**Kick-off: leaf skimmer for shallow ponds**

We have a customer that maintains ornamental ponds for parks and hotels. Its crews fit each machine to one client's pond and then call about once a week. They need a powered skimmer that stands in the pond, draws floating leaves off the surface and keeps them in a basket. We expect to build 50 a year.

**Site.** Fresh water, 0.7 to 0.8 m deep, over a soft bed without a liner. No foundation may be built. Each pond's top-up valve holds the level within 10 mm. The machine stays submerged all season and runs up to 8 hours a day.

**Supply.** The customer provides an isolated 24 V supply on shore with a stop button. The machine may draw 108 W. Everything electrical under water is to IP68.

**Work.**
- While it draws, at least 4 litres a second must pass over the inlet.
- The basket carries 3 kg of wet leaves. One person empties it from above, without tools.
- The machine must keep working when wet leaves clog the basket.
- The catch must not drift out again, either while the machine runs or while it rests in waves 150 mm high.

**Handling.**
- At most 550 mm across, and at most 1.25 m high in any state, including whatever goes into the bed.
- At most 65 kg.
- Crews will pull the machine up by any grip they find, so a grip must bear 550 N upward.

**Safety.**
- If the supply is cut, nothing may move by itself.
- Fingers must not reach dangerous moving parts (ISO 13857). Children play at these ponds.

Processes, suppliers and the way it works are open.

**Design reasoning**

**What the pond asks for**

Leaves float in the top few centimetres, so water must spill over a long, level edge just under the surface. A round rim of 245 mm radius gives 1.54 m of edge. At 25 mm of water over it, a free weir passes 1.84 × 1.54 × 0.025^1.5 = 11 l/s. With the level 10 mm low it still passes 5 l/s, so at its lowest place the edge does not limit the flow.

An edge that stays under water lets the catch float back when the pump stops. A hinged flap would close it, but the hinge would sit in the leaf stream. I raise the whole rim out of the water instead. It dips, takes a gulp, rises and closes the catch in.

**One motor for lifting and pumping**

A screw lift needs a motor that reverses, and a fan on the same shaft would then push the leaves back out. A second motor would need its own driver and seals under water. A barrel cam turns rising into falling while the motor keeps one direction, so one stepper can drive both.

The cam grooves run at a mean radius of 160.1 mm. With harmonic lift and a pressure angle of at most 35°, the stroke may be 2 × 160.1 × tan 35° = 224 mm. I take 220 mm, which gives 34.5°. At the top the rim stands 220 − 25 = 195 mm above the water.

A single follower would load the lift on one side. I use two opposed grooves, half a turn apart, with two acetal shoes held by the frame. The grooves cross, so each shoe is a 96 mm boat whose flanks reach 42 mm either way from its pin and bridge the 29 mm gap.

**Nested tubes**

From the inside out:

| Piece | Radius, mm |
|---|---|
| Fan duct | 110 to 118 |
| Cam drum | 151 to 165 |
| Sleeve | 167 to 174.5 |
| Two fixed guide walls | 175.5 to 185.5 |
| Skirt, with the ring gear inside | out to 250 |

Drum, skirt, funnel and basket turn as one barrel. The carriage, with motor and fan, hangs from the drum on six acetal thrust segments and rises with it. Acetal blocks in the sleeve's slots stop it turning.

I could fix the motor to the frame and spare the moving cable. The ring gear would then have to slide past its wheel and be 250 mm tall instead of 30. The motor travels.

**Getting torque out to the skirt**

The motor stands in a dry can on the axis. A 20:40 bevel pair turns a cross shaft, which leaves through the long slot in a guide wall. Its 13-tooth pinion drives 43 inside teeth in a bronze face gear, whose 47 crown teeth drive the ring's 220. The ratio is 2 × 43/13 × 220/47 = 31.

At an assumed efficiency of 78%, and after 0.55 N m for fan and seals, the barrel gets:
- (3.1 − 0.55) × 31 × 0.78 = 62 N m at 182 motor rpm
- 100 N m at 120 rpm, the speed for the rise once the rim is out
- 122 N m from rest

I estimate the moving weight in water at 230 N. At a friction of 0.2 the cam alone asks 230 × tan(34.5° + 11.3°) × 0.16 = 38 N m. The other slides bring the estimate to 50 to 65 N m. A clogged basket traps water and asks 83 N m.

Strength at the drive's limits:
- The ring teeth see 122/0.22 = 555 N from rest. The ring is 316 stainless, pocketed from below to save mass. The root stress in its thinned teeth and in the bronze ones is still to be worked out.
- The cross shaft is weakest at its 8.4 mm square: 10,100/(0.208 × 8.4³) = 82 MPa from rest.
- Each catch pin takes up to 380 N sideways and 190 N down. At a 6.8 mm lever, its 10 mm section sees 29 MPa.

The cam drives back. Out of water the lift weighs about 420 N, which puts 420 × 0.11/31 = 1.5 N m on the motor. A spring-applied brake of 3.2 N m holds it.

**Fan and dry room**

The fan is 216 mm across in a 220 mm duct and turns at motor speed. I estimate 5 l/s. It is printed in PA12, since 50 a year do not repay a mould for twisted blades. Guards above and below have 4 mm slots, and the blades lie over 10 mm behind their outer faces.

Can, motor plate and gear head are turned and milled from 6061 and anodised, with O-rings between them. Each shaft leaves through two lip seals with grease between. The pinion and the inside teeth run in grease behind their own seals; the crown teeth and the ring run in pond water.

**Materials and processes at 50 a year**

Only the funnel gets a mould. It is rotationally moulded in HDPE, hollow and sealed, so that it helps to carry the barrel while submerged. Moulded faces vary, so it only sits on a routed PVC plate and locates nothing.

Skirt and sleeve are PET sheet and the drum tube is ABS sheet, all formed hot, butt-welded and machined. Grooves milled into a tube would need a thick one. I lay six ABS cam plates on a thin tube and leave the grooves between them. Loaded slides have acetal or PTFE on one side, for the 2,400 or so strokes of an 8-hour day.

**Standing in mud**

Three 80 mm stainless points carry the frame, spread evenly round its axis and 190 mm apart. Each screws along a rod, 38 mm up or 30 mm down, at 4.5 mm a turn, and a friction pellet holds the setting. With 69 to 200 mm of each point in the bed, the rim suits water from 0.67 to 0.87 m deep. With two points the threads would level the rim along one line only, and nothing but mud would keep the machine from toppling across it. Three level it every way, but they stand close together. The machine weighs about 400 N in water, and the line through two points runs 110/2 = 55 mm from the axis. That resists 400 × 0.055 = 22 N m, or a push of 20 N at the raised rim. Against more, mud must still hold it.

**Basket and handle**

The basket turns about 18° out of a three-lug bayonet and lifts out through the funnel. Its wall is 5 mm thick, for the pull at the handle. The 16 mm aluminium handle bar sees 550 × 226/4 = 31,100 N mm, or 77 MPa. The lugs' solid roots bear 550/(3 × 16.3 × 2.6) = 4.3 MPa.

**Cable and controls**

A 6 mm lead rolls in an upright loop beside the can, from a socket in the floor to a gland in the gear head. One board sits beside the motor. A magnet in the floor gives it a pulse once a cycle, and the top lies half a turn later. For the first 47° after the pulse the controller holds 182 rpm. That lifts the rim 35 mm, and so out of the water even at its highest level. The cam alone asks up to 230 × tan(26.7° + 11.3°) × 0.16 = 29 N m there, and with the other slides about 65 × 29/38 = 50, against 62. A clogged basket has trapped about 34 N of water by then, which makes it 57. That is too close to 62 for estimated friction: the torque must be measured, and if it falls short, the controller must slow down sooner, at a cost in flow. On the descent the controller cuts the torque to 20 N m, and a stall sends the barrel back up.

**Assembly and service**

1. Build the shaft units, the gear head, the motor and the can.
2. Add slider, platform and fan, and test for leaks.
3. Set on the drum, thrust segments, shoes and sleeve.
4. Bring the guide walls in from both sides, then add top ring and floor.
5. Screw on the side wheel over a shim that sets its mesh.
6. Lower the skirt with its ring gear, then add funnel and basket.

The funnel comes off by six screws from below, after the cage that the check against the brief asks for.

**Check against the brief**

- **Width 550 mm:** met, 500 without the cage asked for below, which has 25 mm a side.
- **Height 1.25 m:** met, 1.13 m with the rim up and the points screwed fully down.
- **Mass 65 kg:** estimated at about 62 kg, to be weighed. That leaves 3 for the cage, the tongues and the wider stance asked for below; whether that is enough is to be worked out.
- **Depth 0.7 to 0.8 m:** met for the rim. At 0.7 m the floor stands only 32 mm above the bed, and the socket takes 16 of them, so the shore plug under it will sit in mud. The socket must move up or to the side. Since 20 N at the raised rim can tip the machine where mud doesn't hold it, the points must also stand further out; how far is to be worked out. Grip in soft mud, without a foundation, is then to be tested, also against waves and a push at the raised rim.
- **Level within 10 mm:** met while the machine stands level, 15 mm of water still covers the lowest rim. How unevenly the points sink between visits is to be tested.
- **4 l/s while drawing:** missed in part. I estimate 5 at 182 rpm, which the controller holds until the rim is out, since 120 rpm would pass only 5 × 120/182 = 3.3. Less than 4 passes whenever under 13 mm of water covers the rim. The rim is under water for only about a fifth of each turn. To the buyer: may less than 4 pass while the rim crosses the surface? The guards' fine slots take some of the 5, and so will the tongues and cage asked for below; whether 4 remain is to be tested.
- **3 kg basket:** to be tested. It holds about 6.7 litres up to the wall's upper end.
- **Emptying without tools:** met without the tongues asked for below. They must come out by hand first, so that they bar neither the basket nor its leaves.
- **Clogged basket:** to be tested. The lift asks an estimated 83 N m against 100, but the flow falls as the slots clog. If less than 4 l/s is left, the basket wall needs more slots between the present ones, and its strength must then be checked again.
- **Catch held at rest:** met when parked at the top, with at least 185 mm above the water; missed if a supply cut stops the rim low.
- **Catch held while running:** missed in part. The throat has no flap, so some leaves float back at each dip. For both cases, soft rubber tongues must close the throat when the flow stops; whether leaves pass them must be tested.
- **108 W:** to be tested. The motor's shaft takes 59 W and the brake 7, which leaves 42 for losses.
- **IP68:** to be tested.
- **8 hours a day:** wear is to be tested, and so is corrosion over a season under water, above all where stainless screws sit in aluminium.
- **550 N on a grip:** to be tested. The basket wall is the weak place. At 3 mm it would see an estimated 29 MPa, and ABS yields near 40: too little margin for lifting a machine that the cage may bring to 65 kg, or 640 N. At 5 mm the stress falls at least as the thickness grows, to 29 × 3/5 = 17 MPa, or 20 at 640 N. Crews will pull at the cage asked for below as well, so it must bear 550 N too. So must the funnel's rim; what its six inserts hold in HDPE is to be worked out.
- **Supply cut:** met, 3.2 N m against 1.5. The barrel stays where it stops, possibly with the rim under water.
- **Fingers:** met at the fan, for children too. They would need 20 mm behind a 6 mm slot, which the blades don't have; the guards' 4 mm slots are safe from 2 mm. Missed at the ring gear and side wheel, which are open from below. The can's metal stops 25 mm above the floor, which clears fingers but not a hand. Crews must stop the machine before reaching in. A fixed cage with 4 mm slots in its wall and bottom, screwed to the floor after the funnel is on, must shut in the rest, at some cost in flow and mass. It must overlap the raised skirt by at least 20 mm, with a gap of at most 6 mm between them.
- **50 a year:** met, with one mould.

The machine must not run dry.

**Not yet fit for a pond with children**

The cage, the tongues, the wider stance and the moved socket asked for above are not in the model that follows. Its release waits for all four.

design.py (build123d, millimetres) builds the pieces and their assembly, and ends with product, the parts list, where each made piece names the folder of its shop programs. Its other words: bodies: what moves as one, the first standing still; joins: how the copies of a body hold; joints: a tree, each at 0 in the pose drawn; holds_by: the pair that keeps a setting, or hand, or load; flexible: thin and springy; stops: copies that meet at the end of a range; couples: gears, screws, belts and cables; followers: pushed along until they touch; cables: drawn only; order: each copy with the way it comes from, and how far; show: about six seconds of the product at work; stands: false if it is held, hung or bolted down; mounted: what a wall, door or bench holds; comes_out: pulls right out; pushed: stays until it is moved on; digs: goes into the ground; carries: the load of its use; yearly: how many are made in a year; spec: the ratings, loads, sizes and flows of such a product; turn: leaves its place by turning; drives: what moves each axis; tools: tool points with their payload. Part 1 of 4:

FILE: design.py
"""Floating-leaf skimmer.

A stepper motor in the dry can turns the fan and, through a bevel pair and a pinion inside the face gear, the ring gear in the skirt.
Skirt, funnel, basket and cam drum turn as one barrel. The drum's two crossed grooves ride on two shoes in the guide walls,
so the barrel and the carriage under it rise and sink once a turn.
"""
import math
from collections import namedtuple
from functools import cache

from build123d import *


# Fasteners, all A4 stainless, and set with jointing compound in aluminium
PITCH = {3: 0.5, 4: 0.7, 5: 0.8, 6: 1.0, 10: 1.5}
CLEAR = {3: 3.4, 4: 4.5, 5: 5.5, 6: 6.6}
SINK = 2.24  # head of ISO 10642 over its thread diameter
DRILL_POINT = 0.18  # height of a 140 degree point over its diameter
LEAD_IN, RING_LEAD_IN, EDGE_BREAK, CEMENT = 0.5, 0.8, 0.3, 0.1

# Anchors
ANCHOR_R, ANCHOR_D, ANCHOR_H, ANCHOR_POINT, ANCHOR_TIP = 110, 80, 200, 60, 1.6
ANCHOR_ANGLES = (15, 135, 255)  # clear of the supply socket, and of the cable's loop
ANCHOR_FLATS, ANCHOR_FLAT_H, ANCHOR_TURN = 75, 20, 15
ROD_D, ROD_PITCH, STUB_D, STUB_L, STUB_NECK = 42, 4.5, 10, 14, 2
NUT_T, NUT_FLATS, NUT_NECK_D, NUT_HOLE_D = 4, 36, 14, 14.2  # the neck of a flanged nut is tightened on the rod's shoulder with 12 N m
DISC_D, DISC_BORE, DISC_T, DISC_FREE, DISC_H = 40, 14.3, 1.5, 2.65, 1.9  # a disc spring under the flange then clamps the floor with 1.9 kN
DISC_SHIM_BORE, DISC_SHIM_T, FLOOR_SEAT_D, FLOOR_SEAT_T = 30, 1.5, 43, 9  # it bears on a shim ring, DIN 988, in a seat that is faced to thickness
ROD_PIN_D, ROD_PIN_L, ROD_PIN_R, ROD_PIN_HOLE_D, PIN_PRESS = 6, 16, 14, 6.2, 0.03  # a dowel keys the rod to the floor, against the spanner and the cone's friction
ROD_L, ANCHOR_THREAD_L, ANCHOR_BORE_L = 90, 82, 92
PELLET_D, PELLET_L, PELLET_DOWN, PELLET_PROUD, PELLET_PRESS = 8, 8, 76, 0.5, 0.3  # friction pellet in the rod's thread

# Frame
FLOOR_Z, PLATE_T = 238, 10
WALL_R, WALL_W, WALL_FLARE, FLARE_LAND = 175.5, 200, 20, 2  # the wall's edges stand square to the sheet
WALL_H, TOP_RING_D, WALL_SCREW_ANGLES, WALL_THREAD = 490, 388, (-31, -12, 12, 31), 22
SLOT_W, SLOT_FROM = 15.5, 10
SLOT_TO = 426  # the long slot ends under the catch
MAGNET_Y, MAGNET_D, MAGNET_T, MAGNET_POCKET_D, MAGNET_POCKET_H = -53, 15, 5, 15.2, 6
WALL_Z, WALL_MID, WALL_OUT = FLOOR_Z + PLATE_T, WALL_R + PLATE_T / 2, WALL_R + PLATE_T
WALL_ANGLE = math.degrees(math.asin(WALL_W / 2 / WALL_MID))
FLARE_ANGLE = WALL_ANGLE + math.degrees(WALL_FLARE / WALL_MID)
FOOT_ANGLE = FLARE_ANGLE - 0.1
WALL_SCREWS = [turn + angle for turn in (0, 180) for angle in WALL_SCREW_ANGLES]

# Supply cable: it rolls in an upright plane, between the boot of the floor socket and a clip under a vane
CABLE_D, LOOP_X, CLIP_R, CLIP_ARM, CLIP_W, CLIP_T, CLIP_THREAD = 6, -35, 132, 12, 10, 1, 12
SOCKET_X, SOCKET_D, SOCKET_HOLE_D, BOOT_L, BOOT_Z = 100, 20, 20.5, 40, 9

# Cam drum and catches. The drum is built up: six curved cam plates, laid on a tube from the side and dowelled, leave the grooves between them
DRUM_R, DRUM_Z, DRUM_H = 165, 449, 292
CAM_Z, STROKE, CAM_TURN, GROOVE_W, GROOVE_DEPTH, ISLAND_ANGLE, CROWN_ANGLE = 579, 220, 7, 26, 10, 81.4, 89.9
DRUM_WALL, DRUM_SEAT_R, DRUM_FLANGE_R, DRUM_FLANGE_T = 3.7, 152, 139, 10
DOWEL_D, DOWEL_L, DOWEL_APART, DOWEL_ANGLE = 6, 13, 105, 35  # flush, two in each plate; the plates are pinned dry, and thin cement is then run in behind them
SHOE_L, SHOE_W, SHOE_FLANK_R, SHOE_FLANK_L, SHOE_NOSE_R = 96, 24.6, 250, 84, 3  # each flank reaches 42 from the pin; the gap at a crossing is 29
SHOE_X, SHOE_T, SHOE_BACK_R, SHOE_BORE, SHOE_RIDE = 155.6, 9.9, 300, 10.15, 0.5  # curved to the drum; it rides on the upper flank
PIN_D, PIN_L, PIN_X, PIN_PRESS_D, PIN_CLEAR_D, PIN_HOLE_L = 10, 24, 156, 9.9, 10.1, 5  # trapped between drum and wall
BLOCK_W, BLOCK_T, BLOCK_BELOW, BLOCK_ABOVE, BLOCK_SCREWS = 14.5, 8, 10, 40, (20, 33)  # the blocks key the sleeve against turning
DRUM_TUBE_R = DRUM_R - GROOVE_DEPTH
CAM_BACK_R, DRUM_BORE_R = DRUM_TUBE_R + CEMENT, DRUM_TUBE_R - DRUM_WALL
CAM_R, CAM_FACE_R = CAM_BACK_R + GROOVE_DEPTH / 2, CAM_BACK_R + GROOVE_DEPTH
BLOCK_X = math.sqrt(WALL_R**2 - (BLOCK_W / 2) ** 2)
LIFT_BELOW = STROKE / 2 * (1 - math.cos(math.radians(CAM_TURN)))
CATCH_Z = round(CAM_Z + STROKE / 2 - LIFT_BELOW + SHOE_RIDE, 1)
SHOE_TILT = math.degrees(math.atan(STROKE / 2 * math.sin(math.radians(CAM_TURN)) / CAM_R))

# Sleeve, machined inside and out. It clears the walls: the lift runs in the top ring and on four pads
SLEEVE_D, SLEEVE_WALL, SLEEVE_H = 349, 7.5, 302
SLEEVE_SLOT_W, SLEEVE_SLOT_FROM, SLEEVE_SLOT_TO, LUG_ANGLE, SLEEVE_THREAD, RUNNING_PLAY = 15, 8, 283, 20, 13, 0.3
PAD_D, PAD_H, PAD_STEM_D, PAD_STEM_L, PAD_PRESS, PAD_ANGLE, PAD_UP = 18, 10, 10, 10, 0.1, 28, 12
SLEEVE_MID, SLEEVE_BORE_R, TOP_RING_R = (SLEEVE_D - SLEEVE_WALL) / 2, SLEEVE_D / 2 - SLEEVE_WALL, SLEEVE_D / 2 + RUNNING_PLAY
LUGS, PADS = ([turn + side * angle for turn in (0, 180) for side in (1, -1)] for angle in (LUG_ANGLE, PAD_ANGLE))

# Funnel, skirt and basket
OUTER_R, BAND_Z, BAND_H, RIM_R, FUNNEL_SLOPE = 250, 766, 111, 5, 45
FUNNEL_WALL, FUNNEL_EDGE_R = 3, 2  # hollow and sealed: its lift offsets the barrel's weight
FUNNEL_BORE_R, FUNNEL_FOOT_R, BEADS, BEAD_H = 129.5, 139, ((168, 196), (220, 240)), 6  # no moulded face locates anything; two rings stiffen the underside
INSERT_R, INSERTS, INSERT_D, INSERT_L, INSERT_FLANGE_D, INSERT_HOLE_D, PLUG_D = 208, 6, 9, 11, 16, 8, 10  # heat-set in blind pockets; wide holes take the shrinkage
VENT_GAP = 1  # under the band, set by the inserts' flanges: air passes as the barrel dips and rises
HOOD_T, HOOD_BORE_R, HOOD_PLAY, HOOD_WINDOW_D, HOOD_WINDOW_R, HOOD_WINDOWS, HOOD_THREAD = 12, 153, 0.2, 50, 197, 12, 11  # the plate that centres the skirt
WASHER_D, WASHER_T = 15, 2  # DIN 7349
SKIRT_Z, SKIRT_WALL = 435, 12  # skirt, sleeve and drum tube are sheet, formed hot and butt-welded, with the seam dressed flush
SKIRT_SEAT_R = 239  # bored from each end to a shoulder, for the hood plate and the ring gear
SKIRT_SCREW_Z, SKIRT_SCREWS, SKIRT_TURN = 759.5, 8, 4.6
THROAT_R, THROAT_BLEND, THROAT_SLOT, THROAT_ROWS, THROAT_COLUMNS, THROAT_TURN = 118, 20, (50, 15), (688, 626), 6, 20
BASKET_Z, BASKET_WALL, BASKET_LIP_R, BASKET_SEAT_DOWN, BASKET_PLAY = 593, 5, 127, 9, 0.6
SIEVE_T, SIEVE_REBATE, SIEVE_TAPER, SIEVE_W, SIEVE_RINGS = 10, 3, 6.5, 5, ((32, 62, 18), (68, 110, 36))  # its taper leads the basket in
HANDLE_Z, HANDLE_D, HANDLE_TURN, HANDLE_HOLE_D = 680, 16, 30, 16.25  # handle and bayonet bear the whole machine's weight
HANDLE_PAD_T, HANDLE_PAD_H, HANDLE_PAD_ANGLE, HANDLE_PIN_L, HANDLE_PIN_HOLE_D = 10, 32, 20, 30, 4.2  # each end is pinned in a pad, and goes on through the wall
BAYONETS, BAYONET_LEG, BAYONET_STOP, BAYONET_H, BAYONET_T = 3, 17, 4, 10, 3  # leg and stop in degrees; they hold the basket down as it sinks
BAYONET_NOTCH_W, BAYONET_NOTCH = 8, (1.3, 21.6)
CLICK_ARM, CLICK_SLIT, CLICK_ROOT, CLICK_AT, CLICK_L, CLICK_H, CLICK_RAMP, CLICK_HOLE_D = 2.7, 2, 7.5, 15.5, 5.2, 1.2, 30, 5  # root and place in degrees
COLLAR_H, COLLAR_WALL, COLLAR_PLAY, COLLAR_LEAD_IN, TONGUE_W, TONGUE_H, DRUM_SCREWS, DRUM_THREAD = 17, 7, 0.2, 1.5, 5, 3, 6, 17
STRIP_W, STRIP_T, STRIP_PROUD, STRIP_UP, STRIP_GAP = 6.3, 1.5, 0.5, 2, 3  # the collar is PVC, which does not swell, and runs on a split guide strip; gap in degrees
HOOD_Z, SKIRT_H, SKIRT_BORE_R, SIEVE_Z = BAND_Z - HOOD_T, BAND_Z - SKIRT_Z, OUTER_R - SKIRT_WALL, BASKET_Z + SIEVE_REBATE - SIEVE_T
HOOD_R, FUNNEL_UNDER, TONGUE_R = SKIRT_SEAT_R - HOOD_PLAY, HOOD_T + VENT_GAP, HOOD_BORE_R - HOOD_PLAY
COLLAR_R, COLLAR_T, COLLAR_LAND_R = DRUM_SEAT_R - COLLAR_PLAY, HOOD_Z - DRUM_Z - DRUM_H, SLEEVE_BORE_R - RUNNING_PLAY - STRIP_PROUD
COLLAR_STEP_R, COLLAR_BORE_R, COLLAR_SEAT_H = BASKET_LIP_R + BASKET_PLAY, THROAT_R + BASKET_WALL + 0.5, COLLAR_H - COLLAR_T + 1

# Ring gear and face gear: stainless steel on bronze
PRESSURE_ANGLE = 20
RING_MODULE, RING_TEETH, RING_Z, RING_W, RING_THINNED, RING_LEAD = 2, 220, 513, 30, 1, 1  # its teeth are thinned, in favour of the bronze ones
RING_ROOT_R, RING_MESH_ROOT_R, RING_MESH_H = 2.05, 1.05, 7.8  # round roots, which have their full depth where the face gear runs
RING_PLAY, RING_SCREW_Z, RING_PIN_D, RING_PIN_L = 0.4, 530, 5.3, 9.5  # flush radial screws, each kept in the skirt by a locking patch, centre and drive the ring, and let the skirt shrink round it
RING_POCKET_R, RING_POCKET_W, RING_POCKET_H, RING_RIB = 231.5, 9, 27, 14  # pockets from below, between the screws, spare the lift 2.6 kg
WHEEL_Z, WHEEL_D, WHEEL_RIM_W, WHEEL_TEETH, WHEEL_TOOTH_H, WHEEL_TOOTH_FOOT, WHEEL_TOOTH_L = 469, 102, 6, 47, 5, 1, 4.8
WHEEL_X, WHEEL_RIM_H = 196, 20
WHEEL_TURN = 180  # a tooth stands at the top, and an inside gap at the bottom
WHEEL_DISC, WHEEL_EYE_D = 19.5, 15
# The flank that the ring's teeth roll out, less 0.25 of play: (radius, half width) along a line and an arc, over the tooth's foot and at its tip.
# It touches 1 to 2.5 over the ring's lower edge, and rolls alike with the ring 1 high or low.
WHEEL_FLANKS = (((46, 2), (48.4, 2.41), (50, 1.82), (51.2, 1.25)), ((46, 0.3), (49.7, 0.77), (50.4, 0.48), (51.2, 0.12)))

# The pinion runs in inside teeth in the face gear's back, packed with grease and shut in by the wheel plate and two lip seals
SPUR_MODULE, PINION_TEETH, SPUR_TEETH, SPUR_SHIFT, SPUR_W, SPUR_BACKLASH = 2, 13, 43, 0.5, 8, 0.1
PINION_TIP_R, SPUR_TIP_R, SPUR_FLANK_R = 15.7, 42.3, 45.4
PINION_SQUARE, PINION_CORNER, PINION_PLAY, GEAR_PLAY = 8.5, 0.8, 0.1, 0.2
COVER_D, WHEEL_MOUTH_D, WHEEL_MOUTH_H, WHEEL_HUB_D, WHEEL_FLOOR, SEAL_LEAD = 80, 95, 8, 27.5, 1.2, 1.5  # DIN 3760, 80 x 95 x 8
WHEEL_BUSH_D, WHEEL_BUSH_L, WHEEL_BUSH_FLANGE_D, WHEEL_BUSH_FLANGE_T, FRONT_BUSH_L, BUSH_PRESS = 23, 7, 30, 1.5, 10, 0.08  # the front bush lies under the teeth's load
AXLE_D, AXLE_PLAY, AXLE_FLANGE_D, AXLE_FLANGE_T, AXLE_THREAD, AXLE_FLOAT = 20, 0.06, 31, 2, 12, 0.1
AXLE_CLIP_D, AXLE_CLIP_B, AXLE_CLIP_T, AXLE_CLIP_W = 19.2, 1.75, 1.2, 1.3  # snap ring SW 20, between the bushes
POST_X, POST_T, POST_HEAD_R, POST_FOOT_R, POST_SCREWS, POST_THREAD, POST_SLOT_DEPTH, POST_SLOT_PLAY = 186.5, 8.5, 28, 11, (391, 410), 16, 3, 0.06
BUSH_D, BUSH_L, BUSH_LIP_D, JOURNAL_SEAL_D, JOURNAL_SEAL_W = 15, 12, 12.5, 18, 4
SHIM_T = 0.5  # chosen on assembly: it sets the face gear's depth in the ring
SPUR_CENTRES = SPUR_MODULE * (SPUR_TEETH - PINION_TEETH) / 2
SHAFT_Z, PINION_X, PINION_W = WHEEL_Z - SPUR_CENTRES, WHEEL_X + WHEEL_MOUTH_H + 2 * GEAR_PLAY, SPUR_W - 3 * GEAR_PLAY

# Slider: one arm from the cross shaft's carrier to the wheel plate, which keeps the shaft's two bearings in line
SLIDER_W, SLIDER_H, SLIDER_T, SLIDER_KEY_W, SLIDER_KEY_L, SLIDER_CORNER = 48, 69, 10, 13, 48, 3.2
SLIDER_SCREW_Y, SLIDER_SCREW_Z, SLIDER_HOLE_D, SLIDER_HEAD_D, SLIDER_HEAD_H = 17, (10, 52), 6.6, 11, 4  # wide holes: the apron is clamped to it, and does not place it
ARM_W, ARM_TOP, ARM_BOTTOM, ARM_KNEE, ARM_ROOT, ARM_PLAY = 20, 426, 408, 15, 4.2, 0.2
ARM_HEAD_T, ARM_PILOT_H, ARM_BORE, ACCESS_D = 19, 13, 17, 5

# Platform: deck, apron, vanes and duct, cemented
PLATFORM_Z = 379
PIPE_WALL, APRON_WALL, APRON_FLAT_X, NOTCH_W, NOTCH_H, DECK_T, DECK_GAP, DECK_BOSS_R = 8, 12, 163, 16, 6, 8, 0.5, 133  # duct and apron are machined all over from thick pipe
DECK_SPIGOT, APRON_THREAD = 3, 14  # a spigot under the deck centres the apron and takes the vanes, and four screws clock the apron
LUG_W, LUG_CORNER, LUG_ROOT, VANE_T, VANE_SCREW_R, VANE_THREAD, POD_SCREW_R = 14, 2, 4.5, 12, 147, 16, 86
DUCT_R, DUCT_TOP, GUARD_THREAD = 110, 578, 11
GUARD_D, GUARD_T, GUARD_SLOT, GUARD_RIB, GUARD_SECTORS, GUARD_RINGS = 240, 3, 4, 6, 6, range(32, 105, 8)  # slots of 4 keep out children's fingers from 2 before the blades (ISO 13857)
OUTLET_D, OUTLET_T, OUTLET_BORE, OUTLET_RINGS = 218, 4, 41, range(62, 105, 7)  # guard under the fan
THRUST_R, THRUST_H, THRUST_SCREW_R, THRUST_SCREWS, THRUST_PLAY = (121, 150), 20, 127, 6, 0.1  # the drum turns on this ring alone
THRUST_ARC = 57  # it is six segments, one to a screw: soaked, they grow into their gaps, and only 0.1 outward
DECK_Z, THRUST_Z, GUARD_SCREW_R = DRUM_Z - DECK_GAP, DRUM_Z + DRUM_FLANGE_T + THRUST_PLAY, DUCT_R + PIPE_WALL / 2
APRON_TOP = DECK_Z - DECK_T

# Motor: NEMA 34 face, 114 long
MOTOR_W, MOTOR_L, MOTOR_FLANGE_T, MOTOR_HOLES, MOTOR_PILOT_D, MOTOR_PILOT_H = 86, 114, 10, 69.6, 73, 2
MOTOR_SHAFT_D, MOTOR_SHAFT_L, MOTOR_Z, ROTOR_D, KEY_W, KEY_L, KEY_SUNK, KEYWAY_W = 14, 37, 394, 50, 5, 20, 3, 5.04

# Spring-applied brake on the fan shaft
BRAKE_D, BRAKE_L, BRAKE_HUB_D, BRAKE_GAP, BRAKE_SCREW_R, BRAKE_SCREWS, BRAKE_THREAD, FAN_KEY_L = 71, 19, 24, 1, 32.5, 3, 7, 32

# Can, motor plate and gear head
CAN_D, CAN_LIP_Z = 150, 251
CAN_LIP_H, CAN_LIP_T, CAN_LIP_LAP = 23, 1.5, 8  # the can's foot is a soft lip: metal stops 25 over the floor, clear of fingers and stones
CAN_H, CAN_BORE, CAN_FLOOR, CAN_SCREW_DOWN, CAN_SCREWS = 123.5, 138, 4.5, 7, 4
CAN_MOUTH_D, CAN_MOUTH_H, CAN_RAMP_H = 141, 11.5, 4  # the O-ring passes the screw holes without touching them
GLAND_D, GLAND_PITCH, GLAND_Z, GLAND_X, GLAND_SEAT_D, GLAND_L, GLAND_THREAD = 16, 1.5, 422, 73.5, 24, 25, 8  # M16 x 1.5
WIRE_HOLE_D, WIRE_HOLE_R = 7, 48.5  # through the motor plate, for the supply and the brake
FLANGE_D, FLANGE_T, MOUNT_SPIGOT_H, POCKET_W, POCKET_CORNER = 190, 6, 25, 88, 10
CAN_RING_DOWN, CAN_RING_CORD, CAN_GROOVE_W, CAN_GROOVE_D, CAN_RING_BORE = 20, 3, 4, 133.2, 133
FACE_GROOVE_R, FACE_GROOVE_DEPTH, HEAD_LIP_D, HEAD_LIP_H = 68, 2.3, 110, 2
CHAMBER_D, CHAMBER_TOP, HEAD_SHOULDER, HEAD_FLAT_X, HEAD_FOOT = 104, 500, 479, 66, 4
HEAD_SCREW_R, HEAD_SCREWS, HEAD_THREAD, CARRIER_THREAD, SPIGOT_PLAY = 60, 8, 10.5, 9.5, 0.06
HEAD_PIN_D, HEAD_PIN_L, HEAD_PIN_HOLE_D, HEAD_PIN_ANGLE = 4, 10, 4.1, 270  # a dowel clocks the head on the motor plate
CAN_Z = CAN_LIP_Z + CAN_LIP_H
CAN_TOP = CAN_Z + CAN_H
HEAD_Z, MOUNT_Z, CAN_SCREW_Z, CAN_RING_Z = CAN_TOP + FLANGE_T, CAN_TOP - MOUNT_SPIGOT_H, CAN_TOP - CAN_SCREW_DOWN, CAN_TOP - CAN_RING_DOWN

# Bevel pair: stock gears, module 2, face 15
BEVEL_MODULE, BEVEL_FACE, BEVEL_BACKLASH = 2, 15, 0.2
BEVEL_PINION = dict(teeth=20, mate=40, front=27.3, back=50, hub=32)
BEVEL_WHEEL = dict(teeth=40, mate=20, front=18, back=45, hub=40)
SET_SCREW_X = 37

# Bearing carriers. Each has one bearing, and two seals with grease between them; heights from the side carrier's flange
SHAFT_D, BEARING_D, BEARING_W, BEARING_SPLIT = 15, 35, 11, 21.4  # 6202
SEAT_D, HOUSING_D, SEAL_PRESS = 15.01, 34.99, 0.25  # k6 and M7
SEALS, SEAL_W, CIRCLIP_T, CIRCLIP_GROOVE_D, CIRCLIP_GROOVE_W = ((30, 0), (26, 11)), 7, 1.5, 37, 1.6  # DIN 3760 (diameter, height), DIN 472
CARRIER_NOSE, CARRIER_FLANGE_T, CARRIER_CAP_D, CARRIER_CAP_H, CARRIER_LIP_D = 20, 8, 40, 20, 20
CARRIER_GROOVE_DOWN, CARRIER_GROOVE_W, CARRIER_GROOVE_DEPTH, CARRIER_RING_CORD = 6.5, 3.15, 2, 2.5
Carrier = namedtuple("Carrier", "d flange_d flange_at screw screw_r")
SIDE, TOP = Carrier(46, 62, 0, 4, 27), Carrier(78, 104, -10, 5, 45)  # the brake goes in with the top one
BEARING_AT, SPACER_D, SPACER_L, SPACER_PLAY, SHAFT_COLLAR_D, SHAFT_COLLAR_L = -15, 20, 6, 0.1, 20, 3
BEARING_END, GEAR_BACK, BRAKE_Z = BEARING_AT + BEARING_W, SPACER_L - BEARING_AT, SHAFT_Z + BEVEL_PINION["back"]
TOP_CARRIER_Z = BRAKE_Z + BRAKE_L + GEAR_BACK
HEAD_TOP = TOP_CARRIER_Z + TOP.flange_at

# Shafts, coupling and fan
FAN_SHAFT_Z, COUPLING_Z, COUPLING_D, CROSS_PIN_Z, CROSS_PIN_D, CROSS_PIN_PRESS, SHAFT_PLAY = 433, 407, 22, 450, 4, 0.08, 0.02
FAN_Z, FAN_SEAT_D, FAN_SEAT_L, FAN_FLATS, FAN_THREAD = 550.5, 12, 12, 10, 14
FAN_R, FAN_HUB_D, FAN_HUB_H, FAN_HUB_BELOW, FAN_BLADES, FAN_WASHER_D, FAN_WASHER_T = 108, 76, 32, 11, 5, 18, 1.6
FAN_SECTIONS = ((34, 44, 6, 38), (72, 66, 4.5, 23), (112, 84, 3.5, 16))  # radius, chord, thickness, angle
CROSS_STEP_X, CROSS_NECK_D, JOURNAL_X, JOURNAL_D, SQUARE_X, SQUARE_L, SQUARE_D = 92, 12.5, 185, 12, 203.5, 8, 11.3
PINION_Z = SHAFT_Z + BEVEL_PINION["front"]

# Control board and its bracket
BOARD_W, BOARD_H, BOARD_T, BOARD_Z, BOARD_HOLES, BOARD_HOLE_D, BOARD_CORNER = 76, 66, 1.6, 281.5, (48, 50), 3.2, 2
BRACKET_W, BRACKET_T, BRACKET_Y, BRACKET_FOOT, BRACKET_BEND, BRACKET_CLIP, STANDOFF_D, STANDOFF_L = 58, 2, 44, 18, 2, 3, 4.2, 6
SUPPLY_PLUG_X, BRAKE_PLUG_X, MOTOR_PLUG_X, PLUG_FRONT, PLUG_Z = -13, -2, 11, -56, 340
BOARD_MID = BOARD_Z + BOARD_H / 2
BRACKET_LEG = MOUNT_Z - BOARD_Z
BRACKET_HOLE = (HEAD_SCREW_R * math.sin(math.pi / HEAD_SCREWS), HEAD_SCREW_R * math.cos(math.pi / HEAD_SCREWS) - BRACKET_Y)

BASE = (Align.CENTER, Align.CENTER, Align.MIN)
HANGING = (Align.CENTER, Align.CENTER, Align.MAX)
UP, DOWN, OUTWARD = (0, 0, 1), (0, 0, -1), (-1, 0, 0)


def polar(r, angle, z=0.0):
    return Vector(r * math.cos(math.radians(angle)), r * math.sin(math.radians(angle)), z)


def evenly(count, start=0.0):
    return [start + k * 360 / count for k in range(count)]


def facing(point, way):
    """A place at the point, with its z along the way."""
    return Location(Plane(origin=point, z_dir=way))


def radial(r, angle, z, sign=1):
    """A place on a cylinder, with its z pointing out of it, or into it."""
    return facing(polar(r, angle, z), polar(sign, angle))


def on_cross_axis(x, z):
    """A place on one of the two level axes: its z points out to the side wheel, its x down."""
    return Location(Plane(origin=(-x, 0, z), x_dir=DOWN, z_dir=OUTWARD))


def chamfered(points):
    """An outline whose corners with a third number are cut back by that much."""
    out = []
    for before, (r, z, *size), after in zip([points[-1], *points], points, [*points[1:], points[0]]):
        for other in (before, after) if size else ():
            length = math.dist((r, z), other[:2])
            out.append((r + (other[0] - r) * size[0] / length, z + (other[1] - z) * size[0] / length))
        out += [] if size else [(r, z)]
    return out


def profile(points):
    """The half section of a round piece, from (radius, height) corners."""
    with BuildSketch(Plane.XZ) as sketch:
        with BuildLine():
            Polyline(*chamfered(points), close=True)
        make_face()
    return sketch.sketch


def ring_profile(inner, outer, z0, z1, edge=0):
    corner = (edge,) if edge else ()
    return profile([(inner, z0, *corner), (outer, z0, *corner), (outer, z1, *corner), (inner, z1, *corner)])


def drilled_depth(d, depth):
    """How deep the tap drill goes for a thread of that depth."""
    return depth + 3 * PITCH[d]


def drilled_hole(d, depth):
    """The room of a blind hole with a 118 degree point, down from z = 0."""
    with BuildPart() as hole:
        revolve(profile([(0, 1), (d / 2, 1), (d / 2, -depth), (0, -depth - 0.3 * d)]))
    return hole.part


def dowel_depth(length):
    """How deep the drill goes for a dowel that stands half out."""
    return length / 2 + 1


def dowel_seat(d, length):
    """The room of a reamed hole for a pressed dowel, down from z = 0."""
    return drilled_hole(d - PIN_PRESS, dowel_depth(length))


def blind_thread(d, depth):
    """The room of a blind tapped hole, down from z = 0."""
    core, deep = d - PITCH[d], drilled_depth(d, depth)
    with BuildPart() as hole:
        revolve(profile([(0, 1), (d / 2, 1), (d / 2, -depth), (core / 2, -depth), (core / 2, -deep), (0, -deep - DRILL_POINT * core)]))
    return hole.part


def sunk_hole(d, depth):
    """The room of a countersunk screw, down from z = 0."""
    head, bore = SINK * d / 2, CLEAR[d] / 2
    with BuildPart() as hole:
        revolve(profile([(0, 1), (head, 1), (head, 0), (bore, bore - head), (bore, -depth), (0, -depth)]))
    return hole.part


def flatted(d, across):
    """A round section with two flats."""
    with BuildSketch() as sketch:
        Circle(d / 2)
        Rectangle(across, 2 * d, mode=Mode.INTERSECT)
    return sketch.sketch


def flank(module, teeth, backlash, root, tip):
    """Four (radius, angle from the tooth's middle) points up an involute flank."""
    pitch_r, alpha = module * teeth / 2, math.radians(PRESSURE_ANGLE)
    base_r = pitch_r * math.cos(alpha)
    involute = lambda r: math.tan(math.acos(base_r / r)) - math.acos(base_r / r)
    half = lambda r: math.degrees((math.pi * module / 2 - backlash) / (2 * pitch_r) + involute(pitch_r) - involute(max(r, base_r)))
    start = max(root + 0.1 * module, base_r)
    return [(r, half(r)) for r in (root, start, (start + tip) / 2, tip)]


def all_round(pitch, count):
    """The face inside an outline of so many pitches."""
    return Face(Wire([edge.rotate(Axis.Z, turn) for turn in evenly(count) for edge in pitch.edges()]))


SHIFTED = 2 * SPUR_SHIFT * SPUR_MODULE * math.tan(math.radians(PRESSURE_ANGLE))  # what the profile shift adds to a tooth of the pinion


def pinion_pitch():
    root = SPUR_MODULE * (PINION_TEETH / 2 + SPUR_SHIFT - 1.25)
    points = flank(SPUR_MODULE, PINION_TEETH, SPUR_BACKLASH - SHIFTED, root, PINION_TIP_R)
    rise, fall = ([polar(r, side * half) for r, half in points] for side in (-1, 1))
    with BuildLine() as tooth:
        Line(rise[0], rise[1])
        ThreePointArc(*rise[1:])
        ThreePointArc(rise[3], polar(PINION_TIP_R, 0), fall[3])
        ThreePointArc(*fall[1:])
        Line(fall[1], fall[0])
        Line(fall[0], polar(root, 360 / PINION_TEETH - points[0][1]))
    return tooth.line


def inside_pitch():
    """A gap of the inside teeth, with its round root, and the tip that follows."""
    points = flank(SPUR_MODULE, SPUR_TEETH, -SPUR_BACKLASH - SHIFTED, SPUR_TIP_R - 0.1 * SPUR_MODULE, SPUR_FLANK_R)[1:]
    rise, fall = ([polar(r, side * half) for r, half in points] for side in (-1, 1))
    with BuildLine() as gap:
        wall = ThreePointArc(*rise)
        TangentArc(rise[2], fall[2], tangent=wall % 1)
        ThreePointArc(*fall[::-1])
        Line(fall[0], polar(SPUR_TIP_R, 360 / SPUR_TEETH - points[0][1]))
    return gap.line


def ring_pitch(root_r):
    """A gap of the ring gear, with its round root, and the tip that follows. With so many teeth the flanks are straight."""
    pitch_r, slope = RING_MODULE * RING_TEETH / 2, math.tan(math.radians(PRESSURE_ANGLE))
    half, half_root = math.pi * RING_MODULE / 4 + RING_THINNED / 2, root_r * math.cos(math.radians(PRESSURE_ANGLE))
    corners = [(pitch_r - RING_MODULE, half + RING_MODULE * slope), (pitch_r + (half - half_root) / slope, half_root)]
    rise, fall = ([Vector(x, side * y) for x, y in corners] for side in (-1, 1))
    with BuildLine() as gap:
        wall = Line(*rise)
        TangentArc(rise[1], fall[1], tangent=wall % 1)
        Polyline(fall[1], fall[0], rise[0].rotate(Axis.Z, 360 / RING_TEETH))
    return gap.line


# Anchors

CONE_H = ANCHOR_D / 2 / math.tan(math.radians(ANCHOR_POINT / 2))
CONE_OUTSIDE = [(0, 0), (ANCHOR_TIP / 2, 0), (ANCHOR_D / 2, CONE_H), (ANCHOR_D / 2, ANCHOR_H, LEAD_IN)]
CONE_THREAD_END, CONE_FLOOR, CONE_RELIEF_R = ANCHOR_H - ANCHOR_THREAD_L, ANCHOR_H - ANCHOR_BORE_L, ROD_D / 2 + LEAD_IN
ROD_NECK_D, ROD_PIN, NUT_NECK_L = STUB_D - 1.5 * PITCH[STUB_D], Pos(0, ROD_PIN_R), FLOOR_SEAT_T + DISC_SHIM_T + DISC_H
ROD_OUTSIDE = [(0, -ROD_L), (ROD_D / 2, -ROD_L, 3), (ROD_D / 2, 0, LEAD_IN), (ROD_NECK_D / 2, 0), (ROD_NECK_D / 2, STUB_NECK), (STUB_D / 2, STUB_NECK), (STUB_D / 2, STUB_L, 1), (0, STUB_L)]


def make_anchor_cone():
    with BuildPart() as cone:
        revolve(profile([*CONE_OUTSIDE, (ROD_D / 2, ANCHOR_H), (ROD_D / 2, CONE_THREAD_END), (CONE_RELIEF_R, CONE_THREAD_END), (CONE_RELIEF_R, CONE_FLOOR), (0, CONE_FLOOR)]))
        with Locations(*[(0, side * (ANCHOR_FLATS + ANCHOR_D) / 2, ANCHOR_H) for side in (1, -1)]):
            Box(ANCHOR_D, ANCHOR_D, ANCHOR_FLAT_H, align=HANGING, mode=Mode.SUBTRACT)
    return cone.part


def make_anchor_rod():
    with BuildPart() as rod:
        revolve(profile(ROD_OUTSIDE))
        with Locations(radial(ROD_D / 2 + PELLET_PROUD, 0, -PELLET_DOWN)):
            Cylinder(PELLET_D / 2, PELLET_L, align=HANGING, mode=Mode.SUBTRACT)
        with Locations(ROD_PIN):
            add(dowel_seat(ROD_PIN_D, ROD_PIN_L), mode=Mode.SUBTRACT)
    return rod.part


NUT_OUTSIDE = [(NUT_NECK_D / 2, -NUT_NECK_L, LEAD_IN), (NUT_NECK_D / 2, 0), (ROD_D / 2, 0, LEAD_IN), (ROD_D / 2, NUT_T, LEAD_IN)]


def make_anchor_nut():
    """Its neck bottoms on the rod, steel on steel; the floor feels the spring alone."""
    with BuildPart() as nut:
        revolve(profile([(STUB_D / 2, -NUT_NECK_L), *NUT_OUTSIDE, (STUB_D / 2, NUT_T)]))
        with Locations(*[(side * (NUT_FLATS + ROD_D) / 2, 0) for side in (1, -1)]):
            Box(ROD_D, ROD_D, NUT_T, align=BASE, mode=Mode.SUBTRACT)
    return nut.part


# Frame

CLIP = polar(CLIP_R, 45, HEAD_Z)
SOCKET = Vector(SOCKET_X, CLIP.Y + CLIP_ARM, WALL_Z)


def make_floor():
    with BuildPart() as floor:
        Cylinder(WALL_OUT, PLATE_T, align=BASE)
        with Locations(*[polar(WALL_MID, angle) for angle in WALL_SCREWS]):
            Hole(CLEAR[5] / 2)
        with Locations(*[polar(ANCHOR_R, angle, PLATE_T) for angle in ANCHOR_ANGLES]):
            CounterBoreHole(NUT_HOLE_D / 2, FLOOR_SEAT_D / 2, PLATE_T - FLOOR_SEAT_T)
            with Locations(ROD_PIN):
                Hole(ROD_PIN_HOLE_D / 2)
        with Locations(SOCKET):
            Hole(SOCKET_HOLE_D / 2)
        with Locations((0, MAGNET_Y, PLATE_T)):
            Cylinder(MAGNET_POCKET_D / 2, MAGNET_POCKET_H, align=HANGING, mode=Mode.SUBTRACT)
    return floor.part


def through_wall(sketch):
    """A cut in the flat sheet as it lies after forming: it narrows toward the axis."""
    faces = []
    for x in (WALL_R - PLATE_T, WALL_OUT + PLATE_T):
        stretch = Matrix([[x / WALL_MID, 0, 0, 0], [0, 1, 0, 0], [0, 0, 1, 0], [0, 0, 0, 1]])
        faces.append(Plane.YZ.offset(x) * sketch.face().transform_geometry(stretch))
    with BuildPart() as cut:
        loft(faces, ruled=True)
    return cut.part


WALL_EDGE_HOLES = [facing(polar(WALL_MID, angle, z), way) for angle in WALL_SCREW_ANGLES for z, way in ((0, DOWN), (WALL_H, UP))]
PIN_HOLE = radial(WALL_R, 0, CATCH_Z - WALL_Z, -1)


def make_guide_wall():
    with BuildSketch() as slot:
        with Locations((0, (SLOT_FROM + SLOT_TO) / 2)):
            SlotOverall(SLOT_TO - SLOT_FROM, SLOT_W, rotation=90)
    with BuildSketch() as window:
        with Locations((0, FLARE_LAND)):
            RectangleRounded(2 * WALL_FLARE + 0.2, 2 * WALL_H, WALL_FLARE, align=(Align.CENTER, Align.MIN))
    with BuildPart() as wall:
        revolve(ring_profile(WALL_R, WALL_OUT, 0, WALL_H).rotate(Axis.Z, -FOOT_ANGLE), revolution_arc=2 * FOOT_ANGLE)
        add(through_wall(slot.sketch), mode=Mode.SUBTRACT)
        with Locations(*[Rot(0, 0, side * FLARE_ANGLE) for side in (1, -1)]):
            add(through_wall(window.sketch), mode=Mode.SUBTRACT)
        with Locations(*WALL_EDGE_HOLES):
            add(blind_thread(5, WALL_THREAD), mode=Mode.SUBTRACT)
        with Locations(PIN_HOLE):
            add(drilled_hole(PIN_CLEAR_D, PIN_HOLE_L), mode=Mode.SUBTRACT)
        with Locations(*[radial(WALL_OUT, 0, CATCH_Z - WALL_Z + up) for up in BLOCK_SCREWS]):
            add(sunk_hole(5, 2 * PLATE_T), mode=Mode.SUBTRACT)  # flush: the wheel plate passes over them
    return wall.part


def make_top_ring():
    with BuildPart() as ring:
        revolve(profile([(TOP_RING_R, 0, LEAD_IN), (TOP_RING_D / 2, 0), (TOP_RING_D / 2, PLATE_T), (TOP_RING_R, PLATE_T)]))
        with Locations(*[polar(WALL_MID, angle) for angle in WALL_SCREWS]):
            Hole(CLEAR[5] / 2)
    return ring.part


def link_outline(back, ahead, width):
    """A bar with round ends along x."""
    with BuildSketch() as sketch:
        with Locations(((ahead - back) / 2, 0)):
            SlotOverall(ahead + back, width)
    return sketch.sketch


def make_catch_block():
    with BuildPart() as block:
        extrude(link_outline(BLOCK_BELOW, BLOCK_ABOVE, BLOCK_W), amount=BLOCK_T)
        with Locations((0, 0, BLOCK_T)):
            CounterSinkHole(PIN_PRESS_D / 2, PIN_D / 2 + EDGE_BREAK, counter_sink_angle=90)
        with Locations(*[(up, 0) for up in BLOCK_SCREWS]):
            Hole(5 / 2)
    return block.part


def shoe_outline():
    """A boat: two long flat arcs that bridge the crossings, and a rounded point at each end."""
    shoulder = Vector(SHOE_FLANK_L / 2, SHOE_W / 2 - SHOE_FLANK_R + math.sqrt(SHOE_FLANK_R**2 - (SHOE_FLANK_L / 2) ** 2))
    nose = Vector(SHOE_L / 2 - SHOE_NOSE_R, 0) + polar(SHOE_NOSE_R, 45)
    with BuildSketch() as sketch:
        with BuildLine():
            for side in (1, -1):
                ThreePointArc((-shoulder.X, side * shoulder.Y), (0, side * SHOE_W / 2), (shoulder.X, side * shoulder.Y))
                ThreePointArc((side * nose.X, nose.Y), (side * SHOE_L / 2, 0), (side * nose.X, -nose.Y))
                for end in (1, -1):
                    Line((end * shoulder.X, side * shoulder.Y), (end * nose.X, side * nose.Y))
        make_face()
    return sketch.sketch


SHOE_FACE_R = SHOE_X + SHOE_T


def make_catch_shoe():
    with BuildPart() as shoe:
        extrude(shoe_outline(), amount=2 * SHOE_T, both=True)
        with Locations((0, 0, -SHOE_X)):
            Cylinder(SHOE_FACE_R, 2 * SHOE_W, rotation=(90, 0, 0), mode=Mode.INTERSECT)
        with Locations((0, 0, -SHOE_BACK_R)):
            Cylinder(SHOE_BACK_R, 2 * SHOE_W, rotation=(90, 0, 0), mode=Mode.SUBTRACT)
        with Locations((0, 0, SHOE_T)):
            CounterSinkHole(SHOE_BORE / 2, SHOE_BORE / 2 + LEAD_IN, counter_sink_angle=90)
    return shoe.part


# Barrel

def groove_flanks(turn):
    """Heights on the drum of one groove's two flanks. The lift is harmonic; the steepest pressure angle is 34.5 degrees."""
    angle = math.radians(turn)
    middle, half = CAM_Z - DRUM_Z + STROKE / 2 * math.cos(angle), GROOVE_W / 2 * math.hypot(1, STROKE / 2 * math.sin(angle) / CAM_R)
    return middle - half, middle + half


@cache
def cam_plates():
    """What two closed grooves, half a turn apart, leave of the drum's skin, from the bottom up."""
    inner, outer = DRUM_TUBE_R - 2, DRUM_R + 2
    sections = [Wire.make_polygon([polar(inner, turn, low), polar(outer, turn, low), polar(outer, turn, high), polar(inner, turn, high)])
                for turn in range(0, 361, 10) for low, high in [groove_flanks(turn)]]
    halves = [Solid.make_loft(sections[:19]), Solid.make_loft(sections[18:])]
    with BuildPart() as skin:
        revolve(ring_profile(CAM_BACK_R, CAM_FACE_R, 0, DRUM_H).rotate(Axis.Z, 90))
        for turn in (0, 180):
            add([half.rotate(Axis.Z, turn) for half in halves], mode=Mode.SUBTRACT)
    return skin.solids().sort_by(Axis.Z)


DRUM_SCREW_PLACES, CROWN_MIDDLE = [polar(CAM_R, angle) for angle in evenly(DRUM_SCREWS, 180 / DRUM_SCREWS)], 270
LOWER_DOWELS, ISLAND_DOWELS, UPPER_DOWELS = ([radial(CAM_FACE_R, middle + turn + side * DOWEL_ANGLE, CAM_Z - DRUM_Z + up) for turn in (0, 180) for side in (1, -1)]
                                             for middle, up in ((CROWN_MIDDLE, -DOWEL_APART), (0, 0), (CROWN_MIDDLE, DOWEL_APART)))
DOWELS, DOWEL_HOLE_D = LOWER_DOWELS + ISLAND_DOWELS + UPPER_DOWELS, DOWEL_D + 2 * CEMENT
CROWN_SCREWS = [Pos(place.X, place.Y, DRUM_H) for place in DRUM_SCREW_PLACES if place.Y < 0]


def cam_plate(skin, middle, reach, dowels):
    """So many degrees of the drum's skin to each side of the middle, with two dowel holes."""
    with BuildPart() as cam:
        add(skin)
        for side in (1, -1):
            split(bisect_by=Plane(origin=(0, 0, 0), z_dir=polar(1, middle + side * (reach - 90))))
        with Locations(*dowels[:2]):
            Cylinder(DOWEL_HOLE_D / 2, 3 * DOWEL_L, mode=Mode.SUBTRACT)
    return cam.part


def make_lower_cam():
    """Half a crown. The halves meet where the grooves turn and run level."""
    with BuildPart() as cam:
        add(cam_plate(cam_plates()[0], CROWN_MIDDLE, CROWN_ANGLE, LOWER_DOWELS))
    return cam.part


def make_cam_island():
    with BuildPart() as cam:
        add(cam_plate(cam_plates().sort_by(Axis.X)[-1], 0, ISLAND_ANGLE, ISLAND_DOWELS))
    return cam.part


def make_upper_cam():
    with BuildPart() as cam:
        add(cam_plate(cam_plates()[-1], CROWN_MIDDLE, CROWN_ANGLE, UPPER_DOWELS))
        with Locations(*CROWN_SCREWS):
            add(blind_thread(5, DRUM_THREAD), mode=Mode.SUBTRACT)
    return cam.part


def make_cam_dowel():
    with BuildPart() as dowel:
        revolve(profile([(0, 0), (DOWEL_D / 2, 0, LEAD_IN), (DOWEL_D / 2, DOWEL_L), (0, DOWEL_L)]))
    return dowel.part


def seated_tube(inner, outer, height, seat, below, above):
    """The half section of a tube that is bored from both ends, with lead-ins."""
    return profile([(seat, 0, LEAD_IN), (outer, 0), (outer, height), (seat, height, LEAD_IN), (seat, height - above), (inner, height - above), (inner, below), (seat, below)])


def make_drum_tube():
    with BuildPart() as tube:
        revolve(seated_tube(DRUM_BORE_R, DRUM_TUBE_R, DRUM_H, DRUM_SEAT_R, DRUM_FLANGE_T, COLLAR_SEAT_H))
        with Locations(*DOWELS):
            Cylinder(DOWEL_HOLE_D / 2, 3 * DOWEL_L, mode=Mode.SUBTRACT)
    return tube.part


def make_drum_flange():
    with BuildPart() as flange:
        revolve(profile([(DRUM_FLANGE_R, 0, 1), (DRUM_SEAT_R - CEMENT, 0), (DRUM_SEAT_R - CEMENT, DRUM_FLANGE_T), (DRUM_FLANGE_R, DRUM_FLANGE_T)]))
    return flange.part


def cone_z(r):
    """Height of the funnel's cone at a radius."""
    slope = math.radians(FUNNEL_SLOPE)
    return BAND_Z + BAND_H + (r - OUTER_R + RIM_R) * math.tan(slope) + RIM_R / math.cos(slope)


def funnel_section():
    beads = [(r, FUNNEL_UNDER + up) for start, end in BEADS for r, up in ((start, 0), (start + BEAD_H, BEAD_H), (end - BEAD_H, BEAD_H), (end, 0))]
    with BuildSketch(Plane.XZ) as sketch:
        with BuildLine():
            Polyline((FUNNEL_BORE_R, 0), (FUNNEL_FOOT_R, 0), (FUNNEL_FOOT_R + FUNNEL_UNDER, FUNNEL_UNDER), *beads, (OUTER_R, FUNNEL_UNDER),
                     *[(r, cone_z(r) - HOOD_Z) for r in (OUTER_R, FUNNEL_BORE_R)], close=True)
        make_face()
        fillet(sketch.vertices().sort_by(Axis.Y)[-1], RIM_R)
        fillet([v for v in sketch.vertices() if (round(v.X, 1), round(v.Y)) in ((FUNNEL_BORE_R, 0), (OUTER_R, FUNNEL_UNDER))], FUNNEL_EDGE_R)
    return sketch.sketch


INSERT_ANGLES = evenly(INSERTS, 180 / INSERTS)
INSERT_PLACES = [polar(INSERT_R, CAM_TURN + angle, FUNNEL_UNDER) for angle in INSERT_ANGLES]
VENT_PLUG = polar(INSERT_R, CAM_TURN + 180 / HOOD_WINDOWS, FUNNEL_UNDER)


def funnel_skin():
    """All that the mould shuts in; its pins leave a pocket for each insert."""
    with BuildPart() as skin:
        revolve(funnel_section())
        with Locations(*INSERT_PLACES):
            Cylinder(INSERT_D / 2, INSERT_L, align=BASE, mode=Mode.SUBTRACT)
    return skin.part

def make_funnel():
    """The wall grows over the pins. Its one opening, the mould's vent, is welded shut."""
    with BuildPart() as boss:
        Cylinder(INSERT_D / 2 + FUNNEL_WALL, INSERT_L + FUNNEL_WALL, align=BASE)
        fillet(boss.edges().sort_by(Axis.Z)[-1], FUNNEL_WALL)
    with BuildPart() as room:
        revolve(offset(funnel_section(), -FUNNEL_WALL, mode=Mode.PRIVATE))
        with Locations(*INSERT_PLACES):
            add(boss.part, mode=Mode.SUBTRACT)
    with BuildPart() as funnel:
        add(funnel_skin())
        add(room.part, mode=Mode.SUBTRACT)
        with Locations(VENT_PLUG):
            Cylinder(PLUG_D / 2, 3 * FUNNEL_WALL, mode=Mode.SUBTRACT)
    return funnel.part


HOOD_SCREWS = [radial(HOOD_R, angle, SKIRT_SCREW_Z - HOOD_Z) for angle in evenly(SKIRT_SCREWS, SKIRT_TURN - CAM_TURN)]


def make_hood_plate():
    """Piloted on the collar, it carries the skirt and the ring gear true to the drum."""
    with BuildPart() as plate:
        revolve(ring_profile(HOOD_BORE_R, HOOD_R, 0, HOOD_T))
        chamfer(plate.edges().group_by(Axis.Z)[0], LEAD_IN)
        with PolarLocations(HOOD_WINDOW_R, HOOD_WINDOWS, 180 / HOOD_WINDOWS):
            Hole(HOOD_WINDOW_D / 2)
        with Locations(*[polar(INSERT_R, angle) for angle in INSERT_ANGLES]):
            Hole(INSERT_HOLE_D / 2)
        with Locations(*[place + Vector(0, 0, HOOD_T) for place in DRUM_SCREW_PLACES]):
            add(sunk_hole(5, HOOD_T), mode=Mode.SUBTRACT)
        with Locations(*HOOD_SCREWS):
            add(blind_thread(4, HOOD_THREAD), mode=Mode.SUBTRACT)
    return plate.part


def bayonet_notch():
    start, end = BAYONET_NOTCH
    with BuildSketch() as sketch:
        SlotArc(Edge.make_circle(COLLAR_STEP_R - BAYONET_NOTCH_W / 2 - 0.1, start_angle=start, end_angle=end), BAYONET_NOTCH_W)
    return sketch.sketch


CLICK_HOLES = [polar(THROAT_R + BASKET_WALL + BAYONET_T / 2, angle - CLICK_AT) for angle in evenly(BAYONETS)]
STRIP_SEAT_R, STRIP_Z, STRIP_GROOVE_W = COLLAR_LAND_R + STRIP_PROUD - STRIP_T, STRIP_UP - COLLAR_T, STRIP_W + 0.2


def make_throat_collar():
    """The strip in its rim runs in the sleeve, its tongue centres the hood plate, and its step carries the basket."""
    inner, tongue = COLLAR_R - COLLAR_WALL, TONGUE_R - TONGUE_W
    with BuildPart() as collar:
        revolve(profile([(COLLAR_STEP_R, 0, COLLAR_LEAD_IN), (tongue, 0), (tongue, TONGUE_H), (TONGUE_R, TONGUE_H), (TONGUE_R, 0), (COLLAR_LAND_R, 0), (COLLAR_LAND_R, -COLLAR_T, LEAD_IN),
                         (COLLAR_R, -COLLAR_T), (COLLAR_R, -COLLAR_H, 1), (inner, -COLLAR_H), (inner, -COLLAR_T), (COLLAR_BORE_R, -COLLAR_T),
                         (COLLAR_BORE_R, -BASKET_SEAT_DOWN, COLLAR_LEAD_IN), (COLLAR_STEP_R, -BASKET_SEAT_DOWN)]))
        revolve(ring_profile(STRIP_SEAT_R, COLLAR_LAND_R, STRIP_Z, STRIP_Z + STRIP_GROOVE_W), mode=Mode.SUBTRACT)
        with BuildSketch():
            with PolarLocations(0, BAYONETS):
                add(bayonet_notch())
            with Locations(*CLICK_HOLES):
                Circle(CLICK_HOLE_D / 2)
        extrude(amount=-COLLAR_T, mode=Mode.SUBTRACT)
        with Locations(*DRUM_SCREW_PLACES):
            Hole(CLEAR[5] / 2)
    return collar.part


# The lip's blend begins where the basket's wall ends
BLEND_L = THROAT_BLEND * math.tan(math.radians(90 - FUNNEL_SLOPE) / 2)
LIP_Z, BASKET_H, SOCKET_BORE_R = HOOD_Z - BASKET_SEAT_DOWN, cone_z(THROAT_R) - BLEND_L - BASKET_Z, THROAT_R + BASKET_WALL + CEMENT
LIP_SOCKET_H, LIP_H = BASKET_Z + BASKET_H - LIP_Z, cone_z(BASKET_LIP_R - LEAD_IN) - LIP_Z
BLEND_END = (THROAT_R + BLEND_L * math.cos(math.radians(FUNNEL_SLOPE)), LIP_SOCKET_H + BLEND_L * (1 + math.sin(math.radians(FUNNEL_SLOPE))))
HANDLE_L, HANDLE_PAD_R = 2 * (THROAT_R + BASKET_WALL) - 0.6, THROAT_R - CEMENT - HANDLE_PAD_T
HANDLE_PIN_R = HANDLE_PAD_R + HANDLE_PAD_T / 2
BAYONET_Z = HOOD_Z - COLLAR_T - BASKET_PLAY - BAYONET_H
BAYONET_STOP_H = LIP_Z - BAYONET_Z


def make_basket_wall():
    with BuildPart() as wall:
        revolve(ring_profile(THROAT_R, THROAT_R + BASKET_WALL, 0, BASKET_H))
        with BuildSketch(*[Plane(origin=polar(THROAT_R - 2, angle, z - BASKET_Z), x_dir=UP, z_dir=polar(1, angle)) for angle in evenly(THROAT_COLUMNS) for z in THROAT_ROWS]):
            SlotOverall(*THROAT_SLOT)
        extrude(amount=BASKET_WALL + 4, mode=Mode.SUBTRACT)
        with Locations(radial(0, HANDLE_TURN, HANDLE_Z - BASKET_Z)):
            Cylinder(HANDLE_HOLE_D / 2, 3 * THROAT_R, mode=Mode.SUBTRACT)
    return wall.part


def make_basket_lip():
    with BuildPart() as lip:
        with BuildSketch(Plane.XZ):
            with BuildLine():
                Polyline(BLEND_END, (BASKET_LIP_R - LEAD_IN, LIP_H), (BASKET_LIP_R, LIP_H), (BASKET_LIP_R, 0), (SOCKET_BORE_R, 0), (SOCKET_BORE_R, LIP_SOCKET_H), (THROAT_R, LIP_SOCKET_H))
                RadiusArc((THROAT_R, LIP_SOCKET_H), BLEND_END, THROAT_BLEND)
            make_face()
        revolve()
    return lip.part


def make_basket_lug():
    """The leg goes clockwise under the collar until the stop meets the notch's end, and its solid root bears a pull. Its arm, which is left free of cement, bends 0.6 and clicks in: 2 N m undo the three."""
    inner, outer, under_arm = SOCKET_BORE_R, SOCKET_BORE_R + BAYONET_T, BAYONET_H - CLICK_ARM
    with BuildPart() as lug:
        with BuildSketch(Plane(origin=(0, 0, BAYONET_H), x_dir=polar(1, 90 - CLICK_AT), z_dir=polar(1, -CLICK_AT))):
            Trapezoid(CLICK_L, CLICK_H, CLICK_RAMP, align=(Align.CENTER, Align.MIN))
        extrude(amount=2 * outer)
        revolve(ring_profile(inner, outer, 0, BAYONET_STOP_H).rotate(Axis.Z, 180), mode=Mode.INTERSECT)
        revolve(ring_profile(inner, outer, 0, BAYONET_H).rotate(Axis.Z, -BAYONET_LEG), revolution_arc=BAYONET_LEG)
        revolve(ring_profile(inner, outer, 0, BAYONET_STOP_H), revolution_arc=BAYONET_STOP)
        revolve(ring_profile(inner - 1, outer + 1, under_arm - CLICK_SLIT, under_arm).rotate(Axis.Z, -CLICK_ROOT - BAYONET_LEG), revolution_arc=BAYONET_LEG, mode=Mode.SUBTRACT)
    return lug.part


def make_sieve():
    outer, shoulder = THROAT_R + BASKET_WALL, SIEVE_T - SIEVE_REBATE
    with BuildPart() as sieve:
        revolve(profile([(0, 0), (outer, 0, SIEVE_TAPER), (outer, shoulder), (THROAT_R - CEMENT, shoulder), (THROAT_R - CEMENT, SIEVE_T), (0, SIEVE_T)]))
        with BuildSketch():
            for start, end, count in SIEVE_RINGS:
                with PolarLocations((start + end) / 2, count):
                    SlotOverall(end - start, SIEVE_W)
        extrude(amount=SIEVE_T, mode=Mode.SUBTRACT)
    return sieve.part


HANDLE_PINS = [radial(0, 0, HANDLE_L / 2 + side * HANDLE_PIN_R) for side in (1, -1)]


def make_handle():
    with BuildPart() as handle:
        Cylinder(HANDLE_D / 2, HANDLE_L, align=BASE)
        with Locations(*HANDLE_PINS):
            Cylinder(CROSS_PIN_D / 2, 2 * HANDLE_D, mode=Mode.SUBTRACT)
    return handle.part


def make_handle_pad():
    with BuildPart() as pad:
        revolve(ring_profile(HANDLE_PAD_R, HANDLE_PAD_R + HANDLE_PAD_T, 0, HANDLE_PAD_H).rotate(Axis.Z, -HANDLE_PAD_ANGLE / 2), revolution_arc=HANDLE_PAD_ANGLE)
        with Locations(radial(HANDLE_PIN_R, 0, HANDLE_PAD_H / 2)):
            Hole(HANDLE_HOLE_D / 2)
        with Locations((HANDLE_PIN_R, 0)):
            Hole(HANDLE_PIN_HOLE_D / 2)
    return pad.part


SKIRT_ANGLES, RING_SEAT_H, RING_R = evenly(SKIRT_SCREWS, SKIRT_TURN), RING_Z + RING_W - SKIRT_Z, SKIRT_SEAT_R - RING_PLAY


def make_skirt():
    with BuildPart() as skirt:
        revolve(seated_tube(SKIRT_BORE_R, OUTER_R, SKIRT_H, SKIRT_SEAT_R, RING_SEAT_H, HOOD_T))
        with Locations(*[radial(OUTER_R, angle, SKIRT_SCREW_Z - SKIRT_Z) for angle in SKIRT_ANGLES]):
            add(sunk_hole(4, 2 * SKIRT_WALL), mode=Mode.SUBTRACT)
        with Locations(*[radial(OUTER_R, angle, RING_SCREW_Z - SKIRT_Z) for angle in SKIRT_ANGLES]):
            Cylinder(5 / 2, 3 * SKIRT_WALL, mode=Mode.SUBTRACT)
    return skirt.part


RING_PIN_HOLES, RING_TIP_R = [radial(RING_R, angle, RING_SCREW_Z - RING_Z) for angle in SKIRT_ANGLES], RING_MODULE * (RING_TEETH / 2 - 1)


def ring_pocket():
    """The pocket between a screw on +x and the next."""
    end = math.degrees((RING_RIB + RING_POCKET_W) / 2 / RING_POCKET_R)
    with BuildSketch() as sketch:
        SlotArc(Edge.make_circle(RING_POCKET_R, start_angle=end, end_angle=360 / SKIRT_SCREWS - end), RING_POCKET_W)
    return sketch.sketch
